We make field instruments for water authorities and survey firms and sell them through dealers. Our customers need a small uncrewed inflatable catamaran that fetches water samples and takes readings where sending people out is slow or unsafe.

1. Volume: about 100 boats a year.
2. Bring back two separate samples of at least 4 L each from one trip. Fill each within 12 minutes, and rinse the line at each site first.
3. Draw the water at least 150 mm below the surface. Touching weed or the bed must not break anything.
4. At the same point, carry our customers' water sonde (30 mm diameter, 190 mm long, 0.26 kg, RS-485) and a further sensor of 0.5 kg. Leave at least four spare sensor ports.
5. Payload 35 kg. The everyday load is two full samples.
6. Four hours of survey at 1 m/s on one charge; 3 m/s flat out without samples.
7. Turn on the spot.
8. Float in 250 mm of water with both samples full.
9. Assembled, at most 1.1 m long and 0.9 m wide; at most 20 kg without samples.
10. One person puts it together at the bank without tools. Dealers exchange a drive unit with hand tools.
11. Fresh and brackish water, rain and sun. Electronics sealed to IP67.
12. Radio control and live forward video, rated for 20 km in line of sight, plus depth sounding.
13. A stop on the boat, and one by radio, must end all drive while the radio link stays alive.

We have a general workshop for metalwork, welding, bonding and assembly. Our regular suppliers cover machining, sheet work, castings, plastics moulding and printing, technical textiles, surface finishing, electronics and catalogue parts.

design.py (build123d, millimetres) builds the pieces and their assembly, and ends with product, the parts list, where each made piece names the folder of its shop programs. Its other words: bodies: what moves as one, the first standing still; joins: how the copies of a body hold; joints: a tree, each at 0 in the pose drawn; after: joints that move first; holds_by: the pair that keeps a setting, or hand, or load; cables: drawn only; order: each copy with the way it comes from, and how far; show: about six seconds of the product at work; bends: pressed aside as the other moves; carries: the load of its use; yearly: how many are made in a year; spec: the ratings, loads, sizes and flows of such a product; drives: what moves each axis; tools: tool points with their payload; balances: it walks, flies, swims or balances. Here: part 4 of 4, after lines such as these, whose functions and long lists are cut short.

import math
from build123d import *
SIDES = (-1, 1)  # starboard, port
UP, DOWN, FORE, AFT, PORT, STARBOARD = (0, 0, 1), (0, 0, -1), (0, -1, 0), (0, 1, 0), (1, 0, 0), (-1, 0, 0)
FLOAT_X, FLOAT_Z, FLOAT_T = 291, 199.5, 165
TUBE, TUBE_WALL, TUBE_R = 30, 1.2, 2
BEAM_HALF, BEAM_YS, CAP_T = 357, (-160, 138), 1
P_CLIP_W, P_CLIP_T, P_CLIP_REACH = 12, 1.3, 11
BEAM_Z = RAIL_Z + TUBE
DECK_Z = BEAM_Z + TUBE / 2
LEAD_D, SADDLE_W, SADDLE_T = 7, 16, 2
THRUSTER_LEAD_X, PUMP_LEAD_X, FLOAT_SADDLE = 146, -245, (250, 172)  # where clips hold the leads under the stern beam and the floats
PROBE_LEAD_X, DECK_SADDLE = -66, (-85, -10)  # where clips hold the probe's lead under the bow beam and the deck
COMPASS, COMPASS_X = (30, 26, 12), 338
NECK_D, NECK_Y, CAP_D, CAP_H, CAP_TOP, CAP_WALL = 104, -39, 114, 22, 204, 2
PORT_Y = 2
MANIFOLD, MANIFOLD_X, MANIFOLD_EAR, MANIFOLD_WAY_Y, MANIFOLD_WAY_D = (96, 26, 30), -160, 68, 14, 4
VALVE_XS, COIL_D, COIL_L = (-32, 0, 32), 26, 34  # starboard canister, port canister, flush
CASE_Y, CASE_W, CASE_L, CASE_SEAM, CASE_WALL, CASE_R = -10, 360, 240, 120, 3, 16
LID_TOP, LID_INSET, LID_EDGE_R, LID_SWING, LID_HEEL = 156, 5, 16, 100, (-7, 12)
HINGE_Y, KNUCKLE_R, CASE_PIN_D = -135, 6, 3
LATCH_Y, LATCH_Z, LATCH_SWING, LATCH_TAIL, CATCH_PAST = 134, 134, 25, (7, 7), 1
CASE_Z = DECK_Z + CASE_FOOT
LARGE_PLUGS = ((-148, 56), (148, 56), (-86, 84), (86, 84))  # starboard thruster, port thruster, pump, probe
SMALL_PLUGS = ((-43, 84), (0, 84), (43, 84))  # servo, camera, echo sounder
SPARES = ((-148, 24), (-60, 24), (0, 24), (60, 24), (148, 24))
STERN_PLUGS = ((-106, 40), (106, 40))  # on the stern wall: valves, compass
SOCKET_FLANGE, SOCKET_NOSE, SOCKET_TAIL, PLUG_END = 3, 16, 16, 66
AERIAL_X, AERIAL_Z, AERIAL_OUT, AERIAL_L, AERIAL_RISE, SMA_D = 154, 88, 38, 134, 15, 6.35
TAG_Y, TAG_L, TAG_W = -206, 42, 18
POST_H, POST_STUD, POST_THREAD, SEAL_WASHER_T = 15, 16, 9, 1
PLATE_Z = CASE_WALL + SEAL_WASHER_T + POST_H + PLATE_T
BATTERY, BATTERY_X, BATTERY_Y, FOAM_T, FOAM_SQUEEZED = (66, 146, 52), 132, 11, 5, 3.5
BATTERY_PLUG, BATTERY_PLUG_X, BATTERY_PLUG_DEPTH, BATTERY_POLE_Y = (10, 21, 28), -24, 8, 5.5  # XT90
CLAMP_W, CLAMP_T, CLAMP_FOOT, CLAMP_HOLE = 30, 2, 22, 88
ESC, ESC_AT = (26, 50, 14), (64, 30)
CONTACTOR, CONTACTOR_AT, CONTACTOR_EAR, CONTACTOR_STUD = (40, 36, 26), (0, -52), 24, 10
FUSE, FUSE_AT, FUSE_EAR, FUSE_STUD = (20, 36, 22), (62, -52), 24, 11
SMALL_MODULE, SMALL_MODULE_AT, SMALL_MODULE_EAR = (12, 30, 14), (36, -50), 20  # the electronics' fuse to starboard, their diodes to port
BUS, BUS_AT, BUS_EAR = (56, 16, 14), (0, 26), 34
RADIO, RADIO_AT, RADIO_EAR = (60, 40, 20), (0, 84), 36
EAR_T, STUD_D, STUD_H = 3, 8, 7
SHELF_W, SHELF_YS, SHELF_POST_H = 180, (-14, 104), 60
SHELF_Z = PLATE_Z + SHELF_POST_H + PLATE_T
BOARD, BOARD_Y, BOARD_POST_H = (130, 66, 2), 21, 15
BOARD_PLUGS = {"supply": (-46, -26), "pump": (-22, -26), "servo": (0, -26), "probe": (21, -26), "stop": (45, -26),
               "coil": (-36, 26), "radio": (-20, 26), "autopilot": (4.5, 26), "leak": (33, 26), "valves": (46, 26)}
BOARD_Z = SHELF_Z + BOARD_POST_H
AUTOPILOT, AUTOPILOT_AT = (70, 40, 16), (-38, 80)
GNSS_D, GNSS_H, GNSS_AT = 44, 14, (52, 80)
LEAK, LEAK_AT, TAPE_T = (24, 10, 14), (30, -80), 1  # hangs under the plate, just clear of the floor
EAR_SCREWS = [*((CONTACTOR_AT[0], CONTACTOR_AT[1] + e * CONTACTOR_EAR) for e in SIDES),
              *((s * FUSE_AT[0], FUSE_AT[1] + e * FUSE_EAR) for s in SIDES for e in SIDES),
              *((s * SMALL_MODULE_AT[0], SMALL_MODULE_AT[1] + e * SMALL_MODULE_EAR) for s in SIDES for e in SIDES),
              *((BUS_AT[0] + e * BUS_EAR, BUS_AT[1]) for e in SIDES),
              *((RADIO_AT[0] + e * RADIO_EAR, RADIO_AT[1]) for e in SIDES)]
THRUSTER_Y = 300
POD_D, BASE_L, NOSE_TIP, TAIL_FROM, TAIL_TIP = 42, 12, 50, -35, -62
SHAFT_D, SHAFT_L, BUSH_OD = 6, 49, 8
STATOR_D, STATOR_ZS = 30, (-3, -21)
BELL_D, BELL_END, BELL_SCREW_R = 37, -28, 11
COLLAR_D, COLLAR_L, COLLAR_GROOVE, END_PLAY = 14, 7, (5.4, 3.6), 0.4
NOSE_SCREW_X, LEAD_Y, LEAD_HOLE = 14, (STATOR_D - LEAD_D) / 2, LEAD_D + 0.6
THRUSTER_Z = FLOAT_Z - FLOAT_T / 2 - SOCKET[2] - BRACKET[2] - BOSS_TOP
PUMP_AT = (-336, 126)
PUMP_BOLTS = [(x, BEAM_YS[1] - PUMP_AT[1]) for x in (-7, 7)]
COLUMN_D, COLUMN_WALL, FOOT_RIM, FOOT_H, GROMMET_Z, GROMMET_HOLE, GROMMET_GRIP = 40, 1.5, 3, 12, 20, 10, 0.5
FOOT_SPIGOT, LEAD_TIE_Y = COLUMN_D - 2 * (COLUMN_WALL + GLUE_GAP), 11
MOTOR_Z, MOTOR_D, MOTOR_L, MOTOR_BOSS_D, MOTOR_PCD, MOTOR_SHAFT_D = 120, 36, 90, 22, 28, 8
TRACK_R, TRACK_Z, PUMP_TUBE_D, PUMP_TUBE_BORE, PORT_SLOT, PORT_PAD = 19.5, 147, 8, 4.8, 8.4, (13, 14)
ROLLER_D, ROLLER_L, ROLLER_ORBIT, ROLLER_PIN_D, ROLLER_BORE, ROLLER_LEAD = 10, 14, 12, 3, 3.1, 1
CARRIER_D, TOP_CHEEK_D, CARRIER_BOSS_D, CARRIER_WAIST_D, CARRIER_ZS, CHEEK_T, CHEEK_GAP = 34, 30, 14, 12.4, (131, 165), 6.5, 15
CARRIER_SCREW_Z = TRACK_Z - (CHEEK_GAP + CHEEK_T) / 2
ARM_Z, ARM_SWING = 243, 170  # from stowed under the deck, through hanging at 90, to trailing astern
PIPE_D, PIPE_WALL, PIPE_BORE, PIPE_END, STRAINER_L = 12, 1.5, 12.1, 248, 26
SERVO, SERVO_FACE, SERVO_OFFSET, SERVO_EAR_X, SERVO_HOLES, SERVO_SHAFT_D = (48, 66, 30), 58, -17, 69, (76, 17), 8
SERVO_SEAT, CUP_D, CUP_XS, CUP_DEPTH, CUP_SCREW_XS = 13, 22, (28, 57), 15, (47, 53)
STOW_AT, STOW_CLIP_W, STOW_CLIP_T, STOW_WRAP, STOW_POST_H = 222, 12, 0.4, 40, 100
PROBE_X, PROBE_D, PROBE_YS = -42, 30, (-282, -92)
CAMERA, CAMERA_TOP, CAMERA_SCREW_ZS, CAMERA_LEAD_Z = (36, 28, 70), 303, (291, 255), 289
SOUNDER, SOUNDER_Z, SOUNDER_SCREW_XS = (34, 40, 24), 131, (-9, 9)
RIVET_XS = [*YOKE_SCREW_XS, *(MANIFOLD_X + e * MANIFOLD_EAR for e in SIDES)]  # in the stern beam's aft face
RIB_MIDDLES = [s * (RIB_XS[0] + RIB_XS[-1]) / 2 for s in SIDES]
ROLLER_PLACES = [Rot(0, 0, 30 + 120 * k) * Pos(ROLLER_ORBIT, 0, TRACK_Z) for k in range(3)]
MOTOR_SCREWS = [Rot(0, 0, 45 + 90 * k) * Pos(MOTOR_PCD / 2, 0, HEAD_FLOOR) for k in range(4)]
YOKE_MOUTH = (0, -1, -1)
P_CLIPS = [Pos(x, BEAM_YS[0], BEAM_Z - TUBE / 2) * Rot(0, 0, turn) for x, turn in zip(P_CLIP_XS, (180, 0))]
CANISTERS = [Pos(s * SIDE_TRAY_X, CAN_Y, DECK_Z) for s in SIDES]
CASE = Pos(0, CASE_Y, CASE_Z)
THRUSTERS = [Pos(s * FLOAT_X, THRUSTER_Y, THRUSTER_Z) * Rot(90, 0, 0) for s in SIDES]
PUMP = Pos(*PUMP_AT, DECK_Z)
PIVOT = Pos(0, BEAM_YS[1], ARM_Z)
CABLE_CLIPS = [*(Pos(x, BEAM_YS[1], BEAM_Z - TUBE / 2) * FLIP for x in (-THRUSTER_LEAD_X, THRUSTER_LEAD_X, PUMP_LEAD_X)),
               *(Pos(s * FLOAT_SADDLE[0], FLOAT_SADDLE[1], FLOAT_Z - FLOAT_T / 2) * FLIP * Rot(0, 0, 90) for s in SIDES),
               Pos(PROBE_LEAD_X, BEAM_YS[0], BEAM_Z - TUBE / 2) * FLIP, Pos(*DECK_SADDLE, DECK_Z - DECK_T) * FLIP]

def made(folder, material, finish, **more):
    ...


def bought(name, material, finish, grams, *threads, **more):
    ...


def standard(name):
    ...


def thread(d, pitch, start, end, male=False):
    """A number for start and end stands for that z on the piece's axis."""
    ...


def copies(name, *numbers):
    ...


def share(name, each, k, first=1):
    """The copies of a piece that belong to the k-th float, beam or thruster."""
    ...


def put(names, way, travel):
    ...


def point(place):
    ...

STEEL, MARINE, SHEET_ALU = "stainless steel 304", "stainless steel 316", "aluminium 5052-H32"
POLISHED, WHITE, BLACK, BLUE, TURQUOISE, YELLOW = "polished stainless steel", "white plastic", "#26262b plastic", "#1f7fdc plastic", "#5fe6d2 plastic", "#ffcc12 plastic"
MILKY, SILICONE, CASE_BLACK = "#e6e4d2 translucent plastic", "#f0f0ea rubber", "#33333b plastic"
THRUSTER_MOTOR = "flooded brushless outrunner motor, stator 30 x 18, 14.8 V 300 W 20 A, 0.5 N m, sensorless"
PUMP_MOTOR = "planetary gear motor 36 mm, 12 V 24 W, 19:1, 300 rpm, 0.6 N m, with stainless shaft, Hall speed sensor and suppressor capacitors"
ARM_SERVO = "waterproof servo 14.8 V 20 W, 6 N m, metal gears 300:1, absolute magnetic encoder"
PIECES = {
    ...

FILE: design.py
    "Motor sealing washer": bought("bonded sealing washer M3, EPDM on stainless", MARINE, "stainless steel", 0.2),
    "Plate standoff": bought("hexagon standoff M5 x 15 + 16, male-female, blind, 10 across flats, stainless", MARINE, "stainless steel", 11,
                             thread(5, 0.8, POST_H, POST_H - POST_THREAD), thread(5, 0.8, 0, -POST_STUD, True)),
    "Stow standoff": bought("hexagon standoff M4 x 100, female-female, stainless", MARINE, "stainless steel", 28, thread(4, 0.7, 0, 12), thread(4, 0.7, STOW_POST_H - 12, STOW_POST_H)),
    "Shelf standoff": bought("hexagon standoff M3 x 60, female-female, stainless", MARINE, "stainless steel", 10, thread(3, 0.5, 0, 10), thread(3, 0.5, SHELF_POST_H - 10, SHELF_POST_H)),
    "Board standoff": bought("hexagon standoff M3 x 15, female-female, stainless", MARINE, "stainless steel", 2, thread(3, 0.5, 0, BOARD_POST_H)),
    "Equipment plate": made("equipment_plate", SHEET_ALU, "aluminium"),
    "Shelf": made("shelf", SHEET_ALU, "aluminium"),
    "Battery clamp": made("battery_clamp", SHEET_ALU, "aluminium"),
    "Battery cradle": made("battery_cradle", SHEET_ALU, "aluminium"),
    "Battery pad": made("battery_pad", "foam", "black foam"),
    "Battery side pad": made("battery_side_pad", "foam", "black foam"),
    "Battery": bought("hard-case lithium polymer battery 4S 14.8 V 12 Ah with protection board, thermistor and XT90 socket", "lithium polymer", "#1fa64a plastic", 1020),
    "Battery plug": bought("XT90 anti-spark plug, 90 A", "PA6", YELLOW, 10),
    "Speed controller": bought("reversible brushless speed controller 7-26 V 30 A, astern limited to half thrust", "aluminium", "#28509c paint", 40),  # more could pull the bows under at full payload
    "Fuse": bought("MIDI fuse 30 A in its holder", "PA6", "#b03020 plastic", 30),
    "Electronics fuse": bought("mini blade fuse 10 A in its holder", "PA6", "#b03020 plastic", 8),
    "Diode module": bought("dual ideal-diode module 30 V 2 x 15 A, common cathode", "PA6", BLACK, 12),
    "Contactor": bought("two-pole DC contactor 2 x 50 A, coil 15 V 2 W", "PA6", BLACK, 105),
    "Bus bar": bought("negative bus bar 100 A, five studs", "PA6", BLACK, 55),
    "Radio": bought("video and telemetry radio 2.4 GHz, 20 km, 9-26 V 6 W, with a current-limited camera supply", "aluminium", "dark grey paint", 75),
    "Autopilot": bought("autopilot with inertial sensors and current-limited ports, 5 V 1.5 W", "ABS", "#e07a20 plastic", 40),
    "Satellite receiver": bought("GNSS receiver, 5 V 0.4 W", "ABS", BLACK, 32),
    "Leak sensor": bought("water leak sensor, two wires", "PA6", "#c0281e plastic", 3),
    "Leak sensor tape": bought("double-sided foam tape, 1 mm", "foam", "grey foam", 0.1),
    "Sampler board": made("sampler_board", "FR4", "green"),
    "Thruster socket": made("thruster_socket", "PA12", BLACK),
    "Thruster bracket": made("thruster_bracket", SHEET_ALU, "black anodised aluminium"),
    "Thruster duct": made("thruster_duct", "PA12", BLACK),
    "Stator base": made("stator_base", "PA12", BLACK),
    "Bearing tube": made("bearing_tube", MARINE, "stainless steel"),
    "Nose cone": made("nose_cone", "PA12", BLACK),
    "Starboard propeller": made("starboard_propeller", "PA12", "#4f7fd0 plastic"),
    "Port propeller": made("port_propeller", "PA12", "#4f7fd0 plastic"),
    "Thruster stator": bought(THRUSTER_MOTOR + ", potted stator", "copper and electrical steel in epoxy", "#2f6b46 plastic", 62),
    "Thruster rotor": bought(THRUSTER_MOTOR + ", magnet rotor", "epoxy-coated steel and magnets", "dark grey paint", 70,
                             *(thread(3, 0.5, (s * BELL_SCREW_R, 0, BELL_END), (s * BELL_SCREW_R, 0, BELL_END + 4.8)) for s in SIDES)),
    "Thruster shaft": made("thruster_shaft", MARINE, "stainless steel"),
    "Shaft circlip": bought("shaft circlip DIN 471 6 x 0.7, groove 5.7 x 0.8", "stainless spring steel", "stainless steel", 0.14, flexible=True),
    "Shaft collar": made("shaft_collar", MARINE, "stainless steel", threads=[thread(3, 0.5, (COLLAR_D / 2, 0, COLLAR_L / 2), (SHAFT_D / 2, 0, COLLAR_L / 2))]),
    "Shaft bush": bought("flanged plain bush 6 x 8 x 6, flange 12, plastic", "filled PPS for use under water", "dark grey plastic", 0.3),
    "Pump foot": made("pump_foot", "aluminium 6061-T6", "black anodised aluminium", threads=[thread(4, 0.7, (x, y, 0), (x, y, FOOT_H)) for x, y in PUMP_BOLTS]),
    "Pump column": made("pump_column", "aluminium 6063-T6", "#4a2c26 anodised aluminium"),

    "Grommet": bought("soft sealing grommet for a 10 mm hole and a 7 mm lead, drawn bent to the column's 1.5 mm wall", "rubber", "black rubber", 0.7),
    "Pump motor": bought(PUMP_MOTOR, "steel", "zinc steel", 340, *(thread(3, 0.5, (*point(p)[:2], 0), (*point(p)[:2], -7)) for p in MOTOR_SCREWS)),
    "Pump motor shaft": bought(PUMP_MOTOR, STEEL, "stainless steel", 12),
    "Shaft seal": bought("rotary shaft seal 8 x 16 x 5 with a stainless spring", "rubber NBR", "black rubber", 1.5),
    "Head O-ring": {"bought": "ORING 40x2", "material": "rubber EPDM"},
    "Pump housing": made("pump_housing", "PA12", BLACK),
    "Pump cover": made("pump_cover", "PA12", BLACK),
    "Pump clip": made("pump_clip", "PA12", YELLOW),
    "Port clip": made("port_clip", "PA12", YELLOW),
    "Roller carrier": made("roller_carrier", "aluminium 6061-T6", "anodised aluminium", threads=[thread(4, 0.7, (0, CARRIER_D / 2, CARRIER_SCREW_Z), (0, MOTOR_SHAFT_D / 2, CARRIER_SCREW_Z))]),
    "Roller": made("roller", "acetal (POM)", WHITE),
    "Pump tube": bought("peristaltic pump tube 4.8 x 8, silicone", "silicone", SILICONE, 4, tube=PUMP_TUBE_D),
    "Arm yoke": made("arm_yoke", "PA12", BLACK),
    "Yoke sleeve": bought("spacer sleeve 5.5 x 8 x 6", MARINE, "stainless steel", 1.3),
    "Arm hub": made("arm_hub", MARINE, "stainless steel"),
    "Clutch cup": made("clutch_cup", MARINE, "stainless steel", threads=[thread(4, 0.7, (CUP_D / 2, 0, z), (SERVO_SHAFT_D / 2, 0, z)) for z in CUP_SCREW_XS]),
    "Clutch ring": bought("torque-limiting tolerance ring 14 x 16 x 10, slips at 5 N m", "stainless spring steel", "stainless steel", 1.2, flexible=True),
    "Stow clip": bought("spring tool clip for 12 mm, stainless", "stainless spring steel", "stainless steel", 2.2, flexible=True),
    "Arm bush": bought("flanged plain bush 16 x 18 x 12, flange 24, plastic", "filled PPS for use under water", "dark grey plastic", 1.3),
    "Intake pipe": made("intake_pipe", MARINE, "stainless steel"),
    "Strainer": bought("intake strainer with a socket for 12 mm tube", "PVC", "grey plastic", 5),
    "Probe": bought("multi-parameter water sonde, RS-485, 9-26 V 1 W: pH, oxygen, turbidity, salinity, algae, temperature", "acetal (POM)", "#9a9c9c plastic", 260),
    "Probe clamp": made("probe_clamp", "PA12", BLACK),
    "Sensor clamp": made("sensor_clamp", "PA12", BLACK),
    "Carrying strap": bought("hook-and-loop strap 20 x 460", "fabric", "black fabric", 6),
    "Arm servo": bought(ARM_SERVO, "anodised aluminium", "black anodised aluminium", 190),
    "Servo output": bought(ARM_SERVO, MARINE, "stainless steel", 10),
    "Camera bracket": made("camera_bracket", STEEL, POLISHED),
    "Camera": bought("waterproof camera 1080p, 120 deg, 12 V 2 W", "ASA", "#a9adad plastic", 85, *(thread(4, 0.7, (0, 0, z - CAMERA_TOP), (0, -8, z - CAMERA_TOP)) for z in CAMERA_SCREW_ZS)),
    "Echo sounder": bought("echo sounder 200 kHz, 5 V 0.5 W", "ASA", BLACK, 55, *(thread(4, 0.7, (x, 0, 0), (x, -8, 0)) for x in SOUNDER_SCREW_XS)),
    **{name: standard(size) for size, names in {
        "ISO7380 M3x8": ["Standoff screw", "Module screw", "Clip screw"], "ISO7380 M4x10": ["Strap screw", "Battery screw", "Sensor screw"], "ISO7380 M4x16": ["Servo screw"], "ISO7380 M4x25": ["Clamp screw"],
        "ISO7380 M5x8": ["Plate screw"], "ISO7380 M5x45": ["Bow bolt"],
        "ISO7380 M3x8 with thread lock": ["Propeller screw"], "ISO7380 M3x10 with thread lock": ["Duct screw"], "ISO7380 M3x16 with thread lock": ["Motor screw"],
        "ISO7380 M4x10 with thread lock": ["Pump screw", "Stow screw"], "ISO7380 M5x12 with thread lock": ["Bracket screw", "Manifold screw"], "ISO7380 M5x16 with thread lock": ["Yoke screw"],
        "ISO4026 M3x4 with thread lock": ["Collar set screw"], "ISO4026 M4x8 with thread lock": ["Carrier set screw", "Head set screw", "Cup set screw"],
        "TAPPING 2.9x9.5": ["Strut screw", "Nose screw"], "ISO10511 M4": ["Lock nut"], "ISO10511 M5": ["Bow nut", "Case nut"], "ISO4035 M5 with thread lock": ["Foot nut"], "ISO7089 M5": ["Foot washer"],
        "ISO2338 3x28": ["Roller pin"], "ISO2338 5x50": ["Stop pin"], "ISO2338 6x45": ["Pump spindle"],
        "CLINCH M3": ["Clinch nut M3"], "CLINCH M4": ["Clinch nut M4"]}.items() for name in names},
    "Duct insert": {"bought": "INSERT M3x5"},
    "Clip insert": {"bought": "INSERT M3x5"},
    "Head insert": {"bought": "INSERT M4x6"},
    "Socket insert": {"bought": "INSERT M5x7"},
}

PROPELLERS = ["Starboard propeller-1", "Port propeller-1"]
BEAMS = ["Bow beam-1", "Stern beam-1"]
TRAYS = ["Deck tray-1", "Side tray-1", "Side tray-2"]
HOSES = ["Starboard hose-1", "Port hose-1"]


def float_joins(k):
    n = k + 1
    top, bottom, seams = f"Float top skin-{n}", f"Float bottom skin-{n}", [f"Bow seam tape-{n}", f"Stern seam tape-{n}"]
    bands, tapes, patches, bases = (share(name, 2, k) for name in ("Float rail band", "Float rail tape", "Mount patch", "Mount base"))
    pairs = [*((skin, other) for skin in (top, bottom) for other in (f"Drop-stitch core-{n}", *seams, *bands)), *zip(bands, tapes),
             *((top, other) for other in (f"Valve patch-{n}", f"Deck pad-{n}", f"Bow pad-{n}", *patches)), *zip(patches, bases), *zip(bases, share("Mount insert", 2, k)),
             *((tapes[i // 2], patch) for i, patch in enumerate(share("Ring patch", 4, k))), *((tape, f"Stern ring patch-{n}") for tape in tapes),
             (bottom, f"Thruster socket-{n}"), (bottom, f"Cable clip-{n + 3}"), *((f"Bearing tube-{n}", part) for part in (f"Thruster stator-{n}", f"Stator base-{n}"))]
    inserts = [*((f"Thruster socket-{n}", insert) for insert in share("Socket insert", 2, k)), *((f"Thruster duct-{n}", insert) for insert in share("Duct insert", 4, k))]
    return [*([a, b, "glue"] for a, b in pairs), [f"Thruster rotor-{n}", f"Thruster shaft-{n}", "press"], *([f"Bearing tube-{n}", bush, "press"] for bush in share("Shaft bush", 2, k)),
            *([a, b, "press"] for a, b in inserts)]  # knurled, and melted in


JOINS = [
    *(join for k in (0, 1) for join in float_joins(k)),
    *([beam, cap, "weld"] for k, beam in enumerate(BEAMS) for cap in share("Beam cap", 2, k)),  # TIG, ground flush
    ["Stern beam-1", "Backing plate-1", "weld"], *([beam, pan, "weld"] for beam in BEAMS for pan in TRAYS),  # TIG, stitched from below in a jig
    *(["Stern beam-1", part, "glue"] for part in [*copies("Cable clip", 1, 2, 3), "Compass-1"]),
    ["Bow beam-1", "Cable clip-6", "glue"], ["Deck tray-1", "Cable clip-7", "glue"],
    *(["Stern beam-1", nut, "crimp"] for nut in share("Rivet nut", len(RIVET_XS), 0)),
    *([f"Rail-{k + 1}", plug, "press"] for k in (0, 1) for plug in share("Rail plug", 2, k)),
    *(join for n in (1, 2, 3, 4) for join in ([f"Slide nut-{n}", f"Nut pin-{n}", "press"], [f"Slide nut-{n}", f"Nut pad-{n}", "glue"], [f"Nut shoe-{n}", f"Nut pad-{n}", "glue"])),
    *(["Equipment plate-1", nut, "press"] for nut in share("Clinch nut M3", len(EAR_SCREWS), 0) + share("Clinch nut M4", 4, 0)),
    *(["Equipment plate-1", part, "glue"] for part in copies("Speed controller", 1, 2)),  # thermal tape
    *([holder, pad, "glue"] for k, holder in enumerate(copies("Battery cradle", 1, 2) + copies("Battery clamp", 1, 2))
      for pad in (f"Battery pad-{k + 1}", *share("Battery side pad", 2, k))),  # adhesive foam
    ["Pump column-1", "Grommet-1", "press"],  # sprung into its hole
    *([f"Battery-{n}", f"Battery plug-{n}", "press"] for n in (1, 2)),  # held by its sprung contacts
    ["Shelf-1", "Autopilot-1", "glue"], ["Shelf-1", "Satellite receiver-1", "glue"], *(["Leak sensor tape-1", part, "glue"] for part in ("Equipment plate-1", "Leak sensor-1")),  # foam tape
    ["Case lid-1", "Name plate-1", "glue"], ["Case lid-1", "Lid seal-1", "press"], *([f"Case {part}-1", f"Case pin-{n}", "press"] for part, n in (("base", 1), ("base", 2), ("lid", 3), ("lid", 4))),
    *([f"Strap-{n}", f"Canister-{n}", "tie"] for n in (1, 2)), *([f"Buckle-{n}", f"Strap-{n}", "clamp"] for n in (1, 2)),  # drawn tight through the cam, not knotted
    *([f"Strap-{n}", f"Strap keeper-{n}", "sew"] for n in (1, 2)),
    *([hose_, "Valve manifold-1", "press"] for hose_ in HOSES + ["Feed hose-1"]), *([hose_, f"Canister cap-{k + 1}", "press"] for k, hose_ in enumerate(HOSES)),
    *([hose_, f"Hose joiner-{k + 1}", "press"] for k, outer in enumerate(("Intake hose-1", "Feed hose-1")) for hose_ in (outer, "Pump tube-1")),  # stretched over barbs
    ["Hose tie-1", "Intake hose-1", "tie"],  # it ties the hose fast behind the hub's barb, so both really turn with the arm
    ["Pump foot-1", "Pump column-1", "glue"], ["Pump cover-1", "Shaft bush-5", "glue"], ["Pump housing-1", "Shaft seal-1", "glue"],
    *(["Pump housing-1", insert, "press"] for insert in copies("Head insert", 1, 2) + share("Clip insert", 4, 0)),  # knurled, and melted in
    *(["Roller carrier-1", pin, "glue"] for pin in copies("Roller pin", 1, 2, 3) + ["Pump spindle-1"]),  # retaining compound
    *(["Arm yoke-1", part, "glue"] for part in copies("Arm bush", 1, 2) + copies("Stop pin", 1, 2) + copies("Yoke sleeve", 1, 2)),  # epoxy
    *(["Clutch ring-1", part, "press"] for part in ("Arm hub-1", "Clutch cup-1")),
    ["Arm hub-1", "Intake pipe-1", "weld"], ["Intake pipe-1", "Strainer-1", "glue"],  # TIG, watertight; epoxy
    *([clamp, part, "clamp"] for clamp in copies("Probe clamp", 1, 2) for part in ("Intake pipe-1", "Probe-1")),
    ["Sensor clamp-1", "Intake pipe-1", "clamp"], ["Carrying strap-1", "Deck tray-1", "tie"],
]


def float_steps(k):
    n = k + 1
    edge = [put(f"Float {layer}-{2 * k + 1 + i}", way, 150) for layer in ("rail band", "rail tape") for i, way in enumerate((PORT, STARBOARD))]
    rings = [put([f"Ring patch-{i}", f"D ring-{i}"], way, 20) for i, way in zip(range(4 * k + 1, 4 * k + 5), (PORT, PORT, STARBOARD, STARBOARD))]
    return [
        {"put": [f"Float top skin-{n}"]}, put(f"Drop-stitch core-{n}", DOWN, 20), put(f"Valve patch-{n}", UP, 20), {"put": [f"Valve cup-{n}"], "path": [[0, 0, -90], [0, 140, 0]]},
        put(f"Air valve-{n}", UP, 40), *({"put": [f"{end} seam tape-{n}"], "path": [[0, 0, -30], [0, 500 * e, 0]]} for end, e in zip(("Bow", "Stern"), SIDES)),
        put(f"Float bottom skin-{n}", DOWN, 100), *edge, *rings, put([f"Stern ring patch-{n}", f"D ring-{n + 8}"], (0, 1, 1), 20),
        put([f"Deck pad-{n}", f"Bow pad-{n}", *share("Mount patch", 2, k)], UP, 20),
        put(share("Mount insert", 2, k), UP, 20), put(share("Mount base", 2, k), UP, 30), put([f"Thruster socket-{n}", f"Cable clip-{n + 3}"], DOWN, 20), put(share("Socket insert", 2, k), DOWN, 20),
        put(f"@thruster {n}", DOWN, 40), put(share("Bracket screw", 2, k), DOWN, 20)]


def thruster_groups(k):
    n = k + 1
    return [
        {"group": f"rotor {n}", "steps": [{"put": [f"Thruster rotor-{n}"]}, put(f"Thruster shaft-{n}", FORE, 40), put(f"Shaft circlip-{n}", AFT, 10), put(PROPELLERS[k], AFT, 40), put(share("Propeller screw", 2, k), AFT, 20)]},
        {"group": f"motor {n}", "steps": [
            {"put": [f"Bearing tube-{n}"]}, put(f"Shaft bush-{2 * k + 1}", FORE, 15), put(f"Shaft bush-{2 * k + 2}", AFT, 15), put(f"Stator base-{n}", FORE, 20), put(f"Thruster stator-{n}", AFT, 30),
            put(f"@rotor {n}", AFT, 60), put(f"Shaft collar-{n}", FORE, 20), put(f"Collar set screw-{n}", PORT, 20), put(f"Nose cone-{n}", FORE, 20), put(share("Nose screw", 2, k), FORE, 40)]},
        {"group": f"thruster {n}", "steps": [
            {"put": [f"Thruster duct-{n}"]}, put(share("Duct insert", 4, k), UP, 15), put(f"@motor {n}", FORE, 60),
            *(put(screw, way, 15) for screw, way in zip(share("Strut screw", 4, k), (PORT, UP, STARBOARD, DOWN))), put(f"Thruster bracket-{n}", UP, 15), put(share("Duct screw", 4, k), UP, 15)]}]


def beam_group(k):
    caps = share("Beam cap", 2, k)
    return {"group": f"beam {k + 1}", "steps": [{"put": [BEAMS[k]]}, *([put("Backing plate-1", STARBOARD, 45)] if k else []), put(caps[0], STARBOARD, 10), put(caps[1], PORT, 10)]}


def rail_groups(k):
    bow, stern = 2 * k + 1, 2 * k + 2
    return [*({"group": f"slide {n}", "steps": [{"put": [f"Nut shoe-{n}"]}, put(f"Nut pad-{n}", UP, 10), put(f"Slide nut-{n}", UP, 10)]} for n in (bow, stern)),
            {"group": f"rail {k + 1}", "steps": [
                {"put": [f"Rail-{k + 1}"]}, put(f"@slide {bow}", FORE, 170), put(f"@slide {stern}", AFT, 130), put(share("Nut pin", 2, k), UP, 15),
                put(f"Rail plug-{bow}", FORE, 15), put(f"Rail plug-{stern}", AFT, 15)]}]


def plug_steps(size_name, way, *numbers):
    return [put([f"{size_name} plug{part}-{n}" for part in ("", " ring", " gland")], way, 30) for n in numbers]


ORDER = [
    *(group for k in (0, 1) for group in thruster_groups(k)),
    *({"group": f"float {k + 1}", "steps": float_steps(k)} for k in (0, 1)),
    beam_group(0), beam_group(1), *rail_groups(0), *rail_groups(1),
    {"group": "shelf", "steps": [
        {"put": ["Shelf-1"]}, put(share("Board standoff", 4, 0), UP, 20), put(share("Standoff screw", 4, 2), DOWN, 15), put("Sampler board-1", UP, 20), put(share("Standoff screw", 4, 3), UP, 15),
        put(["Autopilot-1", "Satellite receiver-1"], UP, 30)]},
    {"group": "electrics", "steps": [
        {"put": ["Equipment plate-1"]}, put(share("Clinch nut M3", len(EAR_SCREWS), 0) + share("Clinch nut M4", 4, 0) + ["Leak sensor tape-1"], DOWN, 10), put("Leak sensor-1", DOWN, 10),
        put([*copies("Speed controller", 1, 2), *copies("Fuse", 1, 2), "Electronics fuse-1", "Diode module-1", "Contactor-1", "Bus bar-1", "Radio-1"], UP, 40), put(share("Module screw", len(EAR_SCREWS), 0), UP, 40),
        put(share("Shelf standoff", 4, 0), UP, 40), put(share("Standoff screw", 4, 0), DOWN, 15)]},
    *({"group": f"battery clamp {n}", "steps": [{"put": [f"Battery clamp-{n}"]}, put([f"Battery pad-{n + 2}", *share("Battery side pad", 2, n + 1)], DOWN, 70)]} for n in (1, 2)),
    {"group": "lid", "steps": [
        {"put": ["Case lid-1"]}, put("Lid seal-1", DOWN, 15), put("Name plate-1", UP, 10)]},
    {"group": "pump rotor", "steps": [
        {"put": ["Roller carrier-1"]}, *(put(f"Roller-{k + 1}", (*point(place)[:2], 0), 20) for k, place in enumerate(ROLLER_PLACES)), put(copies("Roller pin", 1, 2, 3), UP, 40), put("Pump spindle-1", UP, 25)]},
    {"group": "pump tube", "steps": [{"put": ["Pump tube-1"]}, put(copies("Hose joiner", 1, 2), AFT, 20)]},
    {"group": "pump head", "steps": [
        {"put": ["Pump housing-1"]}, put("Head insert-1", (-1, -1, 0), 15), put("Head insert-2", (1, 1, 0), 15), put(copies("Clip insert", 1, 2), FORE, 15), put(copies("Clip insert", 3, 4), AFT, 15),
        put("Shaft seal-1", UP, 50), put("Head O-ring-1", DOWN, 15), put(["Pump motor-1", "Pump motor shaft-1"], DOWN, 45), put(share("Motor sealing washer", 4, 0), UP, 45), put(share("Motor screw", 4, 0), UP, 60),
        put("@pump rotor", UP, 50), put("Carrier set screw-1", AFT, 25), put("@pump tube", UP, 60), put("Pump cover-1", UP, 45), put("Shaft bush-5", UP, 15), put("Pump clip-1", FORE, 15), put("Port clip-1", AFT, 30),
        put(copies("Clip screw", 1, 2), FORE, 15), put(copies("Clip screw", 3, 4), AFT, 15)]},
    {"group": "pump", "steps": [
        {"put": ["Pump foot-1"]}, put("Pump column-1", UP, 20), put("Grommet-1", AFT, 10), {"put": ["Lead tie-1"], "in_place": "tied"}, put("@pump head", UP, 115), put("Head set screw-1", (-1, -1, 0), 15), put("Head set screw-2", (1, 1, 0), 15)]},
    {"group": "pipe", "steps": [{"put": ["Arm hub-1"]}, put("Intake pipe-1", FORE, 15)]},
    {"group": "arm", "steps": [
        {"put": ["Arm yoke-1"]}, put(copies("Yoke sleeve", 1, 2), AFT, 15), put("@pipe", YOKE_MOUTH, 50), put("Arm bush-1", STARBOARD, 30), put("Arm bush-2", PORT, 60),
        put(copies("Stop pin", 1, 2), STARBOARD, 60), put("Clutch ring-1", PORT, 45), put("Clutch cup-1", PORT, 50), put(["Arm servo-1", "Servo output-1"], PORT, 40), put(share("Servo screw", 4, 0), PORT, 25), put(share("Lock nut", 4, 0, 5), STARBOARD, 8),
        put(copies("Cup set screw", 1, 2), DOWN, 15), put("Probe clamp-2", FORE, 145), put("Sensor clamp-1", FORE, 115), put("Probe clamp-1", FORE, 65), put("Strainer-1", FORE, 20), put("Probe-1", FORE, 130),
        put(copies("Clamp screw", 1, 2, 3), DOWN, 35), put(copies("Lock nut", 3, 4, 9), UP, 15)]},
    {"group": "case", "steps": [
        {"put": ["Case base-1", "Case handle-1"]},
        put(share("Large socket", 4, 0) + copies("Small socket", 1, 2, 3, 6, 7, 8, 9, 10) + ["Power button-1", "Stop button-1"], FORE, 40), put(copies("Aerial", 1, 2), FORE, 30),
        put(share("Large socket nut", 4, 0) + copies("Small socket nut", 1, 2, 3, 6, 7, 8, 9, 10) + copies("Button nut", 1, 2) + copies("Aerial nut", 1, 2), AFT, 35),
        put(["Case vent-1", *copies("Small socket", 4, 5)], AFT, 30), put(["Vent nut-1", *copies("Small socket nut", 4, 5)], FORE, 25),
        put(share("Sealing washer", 4, 0), UP, 125), put(share("Plate standoff", 4, 0), UP, 140), put(share("Foot washer", 4, 0), DOWN, 20), put(share("Foot nut", 4, 0), DOWN, 20)]},
    {"put": ["Deck tray-1"]}, put("@beam 1", FORE, 30), put("@beam 2", AFT, 30), put(copies("Side tray", 1, 2), UP, 40),
    put(share("Rivet nut", len(RIVET_XS), 0), AFT, 20), put(copies("Cable clip", 1, 2, 3, 6, 7), DOWN, 20), put("Compass-1", UP, 15),
    put("Stow standoff-1", DOWN, 10), put("Stow screw-2", UP, 15), put("Stow clip-1", DOWN, 10), put("Stow screw-1", DOWN, 35),
    put("Camera bracket-1", DOWN, 10), put(copies("P-clip", 1, 2), DOWN, 10), put(share("Bolt sleeve", 4, 0), UP, 35), put(share("Bow bolt", 4, 0), UP, 50), put(share("Bow nut", 4, 0), DOWN, 20),
    put("@case", UP, 30), put(share("Case nut", 4, 0), DOWN, 20),
    put("@electrics", UP, 120), put(share("Plate screw", 4, 0), UP, 120), put("@shelf", UP, 60), put(share("Standoff screw", 4, 1), UP, 50),
    put(copies("Battery cradle", 1, 2), UP, 110), put(copies("Battery pad", 1, 2) + share("Battery side pad", 4, 0), UP, 110), put(copies("Battery", 1, 2), UP, 110), put("@battery clamp 1", UP, 110), put("@battery clamp 2", UP, 110), put(share("Battery screw", 4, 0), UP, 110),
    put(copies("Battery plug", 1, 2), UP, 60),
    put("@lid", UP, 30), put("Case pin-1", STARBOARD, 60), put("Case pin-2", PORT, 60), put(copies("Latch", 1, 2), AFT, 20), put("Case pin-3", STARBOARD, 60), put("Case pin-4", PORT, 60),
    put(["Camera-1", "Echo sounder-1"], FORE, 40), put(share("Sensor screw", 4, 0), AFT, 10),
    put("@arm", DOWN, 40), put(copies("Yoke screw", 1, 2), AFT, 20), put("Valve manifold-1", AFT, 10), put(copies("Manifold screw", 1, 2), AFT, 8),
    put("@pump", UP, 20), put(copies("Pump screw", 1, 2), DOWN, 45),
    put("@rail 1", DOWN, 20), put("@rail 2", DOWN, 20), put(share("Beam knob", 4, 0), UP, 45),
    put("@float 1", DOWN, 30), put("@float 2", DOWN, 30), put(share("Float knob", 4, 0), UP, 45),
    put(copies("Canister", 1, 2), UP, 30), put(copies("Canister cap", 1, 2), UP, 30),
    *({"put": [f"Buckle-{k + 1}", f"Buckle hook-{k + 1}"], "path": [[0, 0, -12], [30 * s, 0, 0]]} for k, s in enumerate(SIDES)),
    {"put": copies("Strap", 1, 2), "in_place": "threaded"}, {"put": copies("Strap keeper", 1, 2), "in_place": "threaded"}, {"put": ["Carrying strap-1"], "in_place": "threaded"},
    *(step for n, inward, outward in ((1, PORT, STARBOARD), (2, STARBOARD, PORT)) for step in (
        put(f"Strap screw-{n}", outward, 15), *({"put": [name], "path": [[8 * inward[0], 0, 0], [0, 0, -30]]} for name in (f"Strap washer-{n}", f"Lock nut-{n}")))),
    {"put": ["Intake hose-1", "Feed hose-1"], "in_place": "threaded"}, {"put": ["Hose tie-1"], "in_place": "tied"}, {"put": HOSES, "in_place": "threaded"},
    *plug_steps("Large", FORE, 1, 2, 3, 4), *plug_steps("Small", FORE, 1, 2, 3), *plug_steps("Small", AFT, 4, 5), put(share("Socket cap", 5, 0), FORE, 20), put(share("Cable tag", 5, 0), FORE, 20),
]


def lead(d, finish, *corners, bend=None, place=Pos(), on_arm=0):
    """A cable that runs from corner to corner and rounds each as widely as bend and its neighbours allow; its last on_arm points swing with the arm."""
    spots = [(place * Pos(corner)).position for corner in corners]
    ways = [(b - a).normalized() for a, b in zip(spots, spots[1:])]
    lengths = [(b - a).length for a, b in zip(spots, spots[1:])]
    turns = [0, *(math.tan(math.radians(a.get_angle(b)) / 2) for a, b in zip(ways, ways[1:])), 0]
    through = [(spots[0], ways[0])]
    for k in range(1, len(spots) - 1):
        radius = min(bend or 4 * d, *(lengths[i] / max(turns[i] + turns[i + 1], 0.001) for i in (k - 1, k)))
        through += [(spots[k] - ways[k - 1] * radius * turns[k], ways[k - 1]), (spots[k] + ways[k] * radius * turns[k], ways[k])]
    through.append((spots[-1], ways[-1]))
    through = [step for step, after in zip(through, through[1:]) if (step[0] - after[0]).length > 1] + through[-1:]
    bodies = ["hull"] * (len(through) - on_arm) + ["arm"] * on_arm
    return {"d": d, "finish": finish, "through": [[body, tuple(spot), tuple(way)] for body, (spot, way) in zip(bodies, through)]}


def inside(d, colour, *corners):
    return lead(d, f"{colour} rubber", *corners, place=CASE)


def outside(plug, *corners, on_arm=0):
    """From the back of a plug, straight through its tag, then in a hanging loop."""
    x, z, back = plug[0], CASE_Z + plug[1], CASE_Y - CASE_L / 2 - PLUG_END + 4
    cable = lead(LEAD_D, "black rubber", (x, TAG_Y - TAG_W / 2, z), (x, TAG_Y - 34, z), *corners, bend=70, on_arm=on_arm)
    cable["through"].insert(0, ["hull", (x, back, z), FORE])
    return cable


def astern(plug, reach, *corners):
    """From the back of a plug on the stern wall."""
    x, z, back = plug[0], CASE_Z + plug[1], CASE_Y + CASE_L / 2 + PLUG_END - 4
    return lead(LEAD_D, "black rubber", (x, back, z), (x, back + reach, z), *corners)


def from_socket(socket):
    tail = SOCKET_TAIL - CASE_L / 2
    return (socket[0], tail, socket[1]), (socket[0], tail + 18, socket[1])


def to_board(plug, offset=0, height=30):
    x, y = BOARD_PLUGS[plug]
    return (x + offset, y + BOARD_Y, BOARD_Z + height), (x + offset, y + BOARD_Y, BOARD_Z + BOARD[2])


def from_stern_socket(socket):
    """Up between the battery and the wall."""
    tail = CASE_L / 2 - SOCKET_TAIL
    return (socket[0], tail, socket[1]), (socket[0], tail - 11, socket[1]), (socket[0], tail - 11, 122)


def to_autopilot(x, under=12):
    """Round the shelf's stern edge."""
    y = SHELF_YS[1] + 6
    return (x, y, SHELF_Z - under), (x, y, SHELF_Z + 8), (x, AUTOPILOT_AT[1] + AUTOPILOT[1] / 2, SHELF_Z + 8)


def onto_autopilot(x, y, height):
    return (x, y, height), (x, y, SHELF_Z + AUTOPILOT[2])


def to_radio(x, y, height):
    return (x, y, height), (x, y, PLATE_Z + RADIO[2])


def on_stud(x, y, housing, rise):
    top = PLATE_Z + housing[2] + STUD_H
    return (x, y, top + rise), (x, y, top)


def on_small_module(s, x, y, rise):
    top = PLATE_Z + SMALL_MODULE[2]
    return [(s * SMALL_MODULE_AT[0] + x, SMALL_MODULE_AT[1] + y, z) for z in (top + rise, top)]


def under_bow_beam(k, run_in):
    """Straight through a P-clip."""
    x, _, z = point(P_CLIPS[k] * Pos(P_CLIP_REACH, 0, -P_CLIP_T - LEAD_D / 2))
    return [(x, BEAM_YS[0] + y, z) for y in (-run_in, -P_CLIP_W / 2, P_CLIP_W / 2, 40)]


def under_stern_beam(x, run_out):
    """Straight through a clip, and on aft."""
    return [(x, y, BEAM_Z - TUBE / 2 - SADDLE_T - LEAD_D / 2) for y in (50, BEAM_YS[1] - SADDLE_W / 2, BEAM_YS[1] + SADDLE_W / 2, run_out)]


def through_clip(place, run_in, run_out):
    """Straight through a clip, from ahead."""
    x, y, z = point(place * Pos(0, 0, SADDLE_T + LEAD_D / 2))
    return [(x, y + along, z) for along in (-run_in, -SADDLE_W / 2, SADDLE_W / 2, run_out)]


def to_thruster(s):
    """From the stern beam down the float's inner side and through the clip beneath it."""
    x, z, (clip_x, y), low = s * FLOAT_X, THRUSTER_Z + LEAD_Y, FLOAT_SADDLE, FLOAT_Z - FLOAT_T / 2 - SADDLE_T - LEAD_D / 2
    return (*under_stern_beam(s * THRUSTER_LEAD_X, y), *((s * across, y, low) for across in (THRUSTER_LEAD_X, clip_x - SADDLE_W / 2, clip_x + SADDLE_W / 2, FLOAT_X)),
            (x, 196, z), (x, THRUSTER_Y - NOSE_TIP, z), (x, THRUSTER_Y - STATOR_ZS[0], z))


def sensor_bus(start, end):
    tail = SOCKET_TAIL - CASE_L / 2
    return inside(2, "grey", (start[0] + 4, tail, start[1]), (start[0] + 4, tail + 7, start[1]), (end[0] - 4, tail + 7, end[1]), (end[0] - 4, tail, end[1]))


def power_leads(s):
    k, pack, fuse, pole, esc_z = (s + 1) // 2, s * (BATTERY_X + BATTERY_PLUG_X), s * FUSE_AT[0], s * CONTACTOR_STUD, PLATE_Z + ESC[2] / 2
    poles_z, esc_y = PLATE_Z + CLAMP_T + FOAM_SQUEEZED + BATTERY[2] - BATTERY_PLUG_DEPTH, ESC_AT[1] - ESC[1] / 2
    plus, minus = ([(pack, BATTERY_Y + e * BATTERY_POLE_Y, z) for z in (poles_z, 116)] for e in SIDES)
    return [
        inside(4, "red", *plus, *on_stud(fuse, FUSE_AT[1] + FUSE_STUD, FUSE, 62)),  # battery to its fuse
        inside(4, "black", *minus, (s * 66, -22, 116), (s * 66, -22, 64), *on_stud(s * 22, BUS_AT[1], BUS, 22)),  # battery to bus bar
        inside(4, "red", *on_stud(fuse, FUSE_AT[1] - FUSE_STUD, FUSE, 18)[::-1], *on_stud(pole, CONTACTOR_AT[1] - CONTACTOR_STUD, CONTACTOR, 14)),  # fuse to its pole of the contactor
        inside(4, "red", (pole, CONTACTOR_AT[1] + CONTACTOR_STUD + STUD_D / 2, 51), (pole, -16, 51), (s * 56, -14, esc_z), (s * 56, esc_y, esc_z)),  # contactor to speed controller
        inside(4, "black", (s * (ESC_AT[0] - ESC[0] / 2), 46, esc_z), (s * 11, 46, 39), (s * 11, BUS_AT[1] + STUD_D / 2, 39)),  # speed controller to bus bar
        inside(LEAD_D, "black", (s * 71, esc_y, esc_z), (s * 71, -6, esc_z), (s * 83, -32, 33), (s * 83, -77, 33), (s * 148, -77, LARGE_PLUGS[k][1]), from_socket(LARGE_PLUGS[k])[0]),  # three phases
        inside(2, "white", (s * 60, esc_y + ESC[1], esc_z), (s * 60, 70, esc_z), *([(60, 110, 66)] if k else []), *to_autopilot(-60 + 30 * k, 17)),  # pulse signal
        inside(2.5, "black", (s * AERIAL_X, -108, AERIAL_Z), (s * AERIAL_X, -92, AERIAL_Z), (s * 94.5, -72, 88), (s * 94.5, 96, 66), *to_radio(s * 22, 96, 64)),  # coax
    ]


# Supply, inside the case
#   14.8 V thruster rails, 2 x 20 A (30 A peak) on 4 mm2: each 4S pack -> its own 30 A fuse -> its own pole of the contactor -> its speed controller; return by the bus bar. The packs are never in parallel.
#     Three phases of 1.5 mm2 in a 7 mm cable -> the outer SP21 plugs -> thrusters. The autopilot sends the controllers' pulses.
#   14.8 V electronics, 6.4 A peak on 1 mm2: both fuses -> ideal diodes, so that neither pack charges the other -> 10 A fuse -> power button -> sampler board (7 A fuse)
#     -> radio (which feeds the camera with 12 V), and through a 1 A fuse the probe and the five capped spare ports.
#   14.8 V drive rail, 5.3 A peak: sampler board -> stop button -> pump bridge (chopped to 12 V; 2 A, limited to 3 A), arm servo (1.5 A, 2.5 A fuse), valves (3 x 0.2 A, 1 A fuse)
#     and contactor coil (0.14 A). The stop button, or the board on a radio command, so cuts all four drives while the radio stays on.
#   5 V, 1 A: the board's converter -> its controller, the pump's speed sensor, the autopilot, and from that the satellite receiver, the compass and the echo sounder.
#   Each lead that leaves the case has a fuse or current limit of its own, so a short on the wet side leaves radio, autopilot and the other drives alive.
#   Signals: probe and spare ports (RS-485), leak sensor and the pump's speed sensor, by which a sample is metered at 1.5 ml a turn, to the board;
#     board, receiver, compass, echo sounder and radio to the autopilot; camera to the radio; the servo closes its own loop.
CABLES = [
    *power_leads(-1), *power_leads(1),
    inside(2, "red", (FUSE_AT[0] - STUD_D / 2, FUSE_AT[1] - FUSE_STUD, 47), *on_small_module(1, 2, -11, 12)),
    inside(2, "red", (-FUSE_AT[0], FUSE_AT[1] - FUSE_STUD - STUD_D / 2, 47), (-FUSE_AT[0], -84, 47), (SMALL_MODULE_AT[0] - 2, -84, 47), *on_small_module(1, -2, -11, 12)),
    inside(2, "red", *on_small_module(1, 0, 0, 26)[::-1], *on_small_module(-1, 0, 0, 26)),
    inside(2, "red", *on_small_module(-1, 0, -11, 20)[::-1], (-56, -77, 60), (-101, -77, 68), (-101, -77, 51), (-101, -90, 51)),
    inside(2, "red", (-107, -90, 51), (-107, -82, 51), (-107, -82, 128), *to_board("supply", -2)),
    inside(2, "black", *on_stud(*BUS_AT, BUS, 16)[::-1], (-40, -20, 58), (-40, -20, 120), *to_board("supply", 2, 22)),
    inside(3, "red", (104, -90, 50), (104, -80.5, 50), (104, -80.5, 128), *to_board("stop")),
    inside(2, "red", (-4, CONTACTOR_AT[1] + CONTACTOR[1] / 2, 40), (-4, -20, 40), (-19, -20, 136), *to_board("coil", 0, 38)),
    inside(3, "black", *from_socket(LARGE_PLUGS[2]), (-70, -66, 132), *to_board("pump", 0, 36)),
    inside(3, "grey", *from_socket(SMALL_PLUGS[0]), (-34, -66, 124), *to_board("servo", 0, 26)),
    inside(3, "grey", *from_socket(LARGE_PLUGS[3]), (66, -66, 128), *to_board("probe", 0, 26)),
    inside(3, "grey", *from_socket(SMALL_PLUGS[1]), (8, -40, 74), *to_radio(8, 72, 74)),
    inside(2.5, "grey", *from_socket(SMALL_PLUGS[2]), (36, -66, 140), *onto_autopilot(-10, 66, 140)),
    inside(2.5, "white", *to_board("autopilot", 0, 26)[::-1], *onto_autopilot(-10, 76, 124)),
    inside(2.5, "white", (AUTOPILOT_AT[0] + AUTOPILOT[0] / 2, GNSS_AT[1], SHELF_Z + 6), (GNSS_AT[0] - GNSS_D / 2, GNSS_AT[1], SHELF_Z + 6)),
    inside(2, "white", *to_radio(-14, 96, 56)[::-1], *to_autopilot(-42, 25)),
    inside(2, "red", *to_board("radio", 0, 20)[::-1], (-26, 113, 118), (0, 113, 104), (0, 113, 56), *to_radio(0, 96, 56)),
    inside(2, "blue", (LEAK_AT[0], -85, 11), (LEAK_AT[0], -102, 11), (LEAK_AT[0] - 6, -102, 146), *to_board("leak", 0, 48)),
    inside(3, "grey", *from_stern_socket(STERN_PLUGS[0]), (-60, 90, 132), *to_board("valves", 0, 34)),
    inside(2.5, "grey", *from_stern_socket(STERN_PLUGS[1]), *onto_autopilot(-10, 94, 122)),
    *(sensor_bus(a, b) for a, b in zip(SPARES, [*SPARES[1:], LARGE_PLUGS[3]])),
    outside(LARGE_PLUGS[0], (-164, -232, 325), (-146, -215, 230), *to_thruster(-1)),
    outside(LARGE_PLUGS[1], (148, -236, 310), (112, -120, 270), *to_thruster(1)),
    outside(LARGE_PLUGS[2], *under_bow_beam(0, 76), *under_stern_beam(PUMP_LEAD_X, 192), (-264, 192, 367), (PUMP_AT[0], 192, 371), (PUMP_AT[0], 156, DECK_Z + GROMMET_Z),
            (PUMP_AT[0], PUMP_AT[1] + LEAD_TIE_Y, DECK_Z + GROMMET_Z), (PUMP_AT[0], PUMP_AT[1] - 4, DECK_Z + GROMMET_Z)),  # it rises to the grommet, so drips run off
    outside(SMALL_PLUGS[0], (-20, -245, 317), (-8, -232, 215), (70, -222, 227), *under_bow_beam(1, 50),
            *((SERVO_FACE + SERVO[0] - 15, y, ARM_Z) for y in (30, BEAM_YS[1] + SERVO_OFFSET - SERVO[1] / 2))),
    outside(SMALL_PLUGS[1], (24, -245, 335), (76, -215, 281), (70, -162, CAMERA_LEAD_Z), (CAMERA[0] / 2 + 4, -162, CAMERA_LEAD_Z)),
    outside(SMALL_PLUGS[2], (42, -238, 330), (0, -183, 260), (0, -183, SOUNDER_Z + SOUNDER[2] / 2)),
    outside(LARGE_PLUGS[3], (60, -240, 295), (-30, -250, 215), (PROBE_LEAD_X, -215, 245), *through_clip(CABLE_CLIPS[5], 50, 40), *through_clip(CABLE_CLIPS[6], 30, 30),
            (-140, BEAM_YS[1] - 11, ARM_Z), (-66, BEAM_YS[1] - 11, ARM_Z),
            (PROBE_X, BEAM_YS[1] - 11, ARM_Z), (PROBE_X, BEAM_YS[1] + PROBE_YS[1], ARM_Z), on_arm=3),  # clipped clear of the arm's swing; its last loop, beside the pivot's axis, follows the arm
    astern(STERN_PLUGS[0], 75, *((MANIFOLD_X + VALVE_XS[-1], BEAM_YS[1] + TUBE / 2 + MANIFOLD[1] + COIL_L + out, BEAM_Z) for out in (34, 4))),
    astern(STERN_PLUGS[1], 36, *((COMPASS_X, BEAM_YS[1] + COMPASS[1] / 2 + out, DECK_Z + COMPASS[2] / 2) for out in (44, 4))),
]

product = {
    "name": "Inflatable catamaran water-sampling boat (uncrewed surface vessel)",
    "yearly": 100,
    "pieces": PIECES,
    "bodies": {
        "hull": ["Deck tray-1"],
        **{f"{side} rotor": [PROPELLERS[k], *(f"{name}-{k + 1}" for name in ("Thruster rotor", "Thruster shaft", "Shaft circlip", "Shaft collar", "Collar set screw")), *share("Propeller screw", 2, k)]
           for k, side in enumerate(("starboard", "port"))},
        "arm": ["Arm hub-1", "Clutch ring-1", "Clutch cup-1", "Servo output-1", *copies("Cup set screw", 1, 2), "Intake pipe-1", "Strainer-1", "Probe-1", *copies("Probe clamp", 1, 2), "Sensor clamp-1", *copies("Clamp screw", 1, 2, 3), *copies("Lock nut", 3, 4, 9)],
        "pump rotor": ["Roller carrier-1", "Carrier set screw-1", "Pump motor shaft-1", "Pump spindle-1", *copies("Roller pin", 1, 2, 3)],
        **{f"roller {n}": [f"Roller-{n}"] for n in (1, 2, 3)},
        "lid": ["Case lid-1", "Lid seal-1", "Name plate-1", *copies("Case pin", 3, 4)],
        **{f"latch {n}": [f"Latch-{n}"] for n in (1, 2)},
    },
    "joins": JOINS,
    "joints": [
        *({"name": f"{side} propeller", "type": "hinge", "on": "hull", "moves": f"{side} rotor", "at": point(place), "axis": FORE} for side, place in zip(("starboard", "port"), THRUSTERS)),
        {"name": "arm swing", "type": "hinge", "on": "hull", "moves": "arm", "at": point(PIVOT), "axis": PORT, "range": [0, ARM_SWING], "holds_by": ["Stow clip-1", "Intake pipe-1"]},
        {"name": "pump", "type": "hinge", "on": "hull", "moves": "pump rotor", "at": point(PUMP * Pos(0, 0, TRACK_Z)), "axis": UP},
        *({"name": f"roller {k + 1}", "type": "hinge", "on": "pump rotor", "moves": f"roller {k + 1}", "at": point(PUMP * place), "axis": UP} for k, place in enumerate(ROLLER_PLACES)),
        {"name": "lid", "type": "hinge", "on": "hull", "moves": "lid", "at": point(CASE * Pos(0, HINGE_Y, CASE_SEAM)), "axis": PORT, "range": [0, LID_SWING], "after": {"latch 1": LATCH_SWING, "latch 2": LATCH_SWING}, "holds_by": "hand"},  # open, it lies past centre on its ledge
        *({"name": f"latch {k + 1}", "type": "hinge", "on": "lid", "moves": f"latch {k + 1}", "at": point(CASE * Pos(x, LATCH_Y, LATCH_Z)), "axis": PORT, "range": [0, LATCH_SWING],
           "holds_by": [f"Latch-{k + 1}", "Case base-1"]} for k, x in enumerate(RIB_MIDDLES)),
    ],
    "bends": [["Stow clip-1", "Intake pipe-1"]],
    "drives": [
        *({"joint": f"{side} propeller", "by": [f"Thruster stator-{k + 1}", f"Thruster rotor-{k + 1}"], "rated": 0.5, "peak": 0.75, "speed": 3800 * 6} for k, side in enumerate(("starboard", "port"))),
        {"joint": "arm swing", "by": ["Arm servo-1", "Servo output-1"], "rated": 4, "peak": 5, "speed": 45},  # the clutch passes 5 of the servo's 6 N m
        {"joint": "pump", "by": ["Pump motor-1", "Pump motor shaft-1"], "rated": 0.6, "peak": 0.9, "speed": 300 * 6},
    ],
    "tools": [{"on": "Strainer-1", "at": point(PIVOT * Pos(0, -PIPE_END - STRAINER_L)), "payload_kg": 0.5}],  # a further probe on the arm
    "balances": True,
    "carries": [{"on": TRAYS, "newtons": 343}],
    "cables": CABLES,
    "order": ORDER,
    "show": [
        {"move": {"starboard propeller": 1080, "port propeller": -1080}, "seconds": 1.5, "steady": True},
        {"move": {"arm swing": 90}, "seconds": 1.5},
        {"move": {"pump": 1080, **{f"roller {n}": -1080 * (ROLLER_ORBIT / (ROLLER_D / 2) + 1) for n in (1, 2, 3)}}, "seconds": 1.5, "steady": True},
        {"move": {"arm swing": 0}, "seconds": 1.2},
        {"move": {"starboard propeller": 1800, "port propeller": -360}, "seconds": 1, "steady": True},
    ],
    # Watts and hours are for a survey at 1 m/s; flat out it draws 600 W for half an hour
    "spec": {"size": [1040, 870, None], "grams": 16000, "volts": 14.8, "watts": 70, "run_hours": 4, "use": "outdoor, wet", "flows": [
        {"of": "water", "bar": 0.5, "in": point(PIVOT * Pos(0, -PIPE_END)), "out": point(place * Pos(0, PORT_Y, CAP_TOP - 30)), "bore": 1.5} for place in CANISTERS]},
}
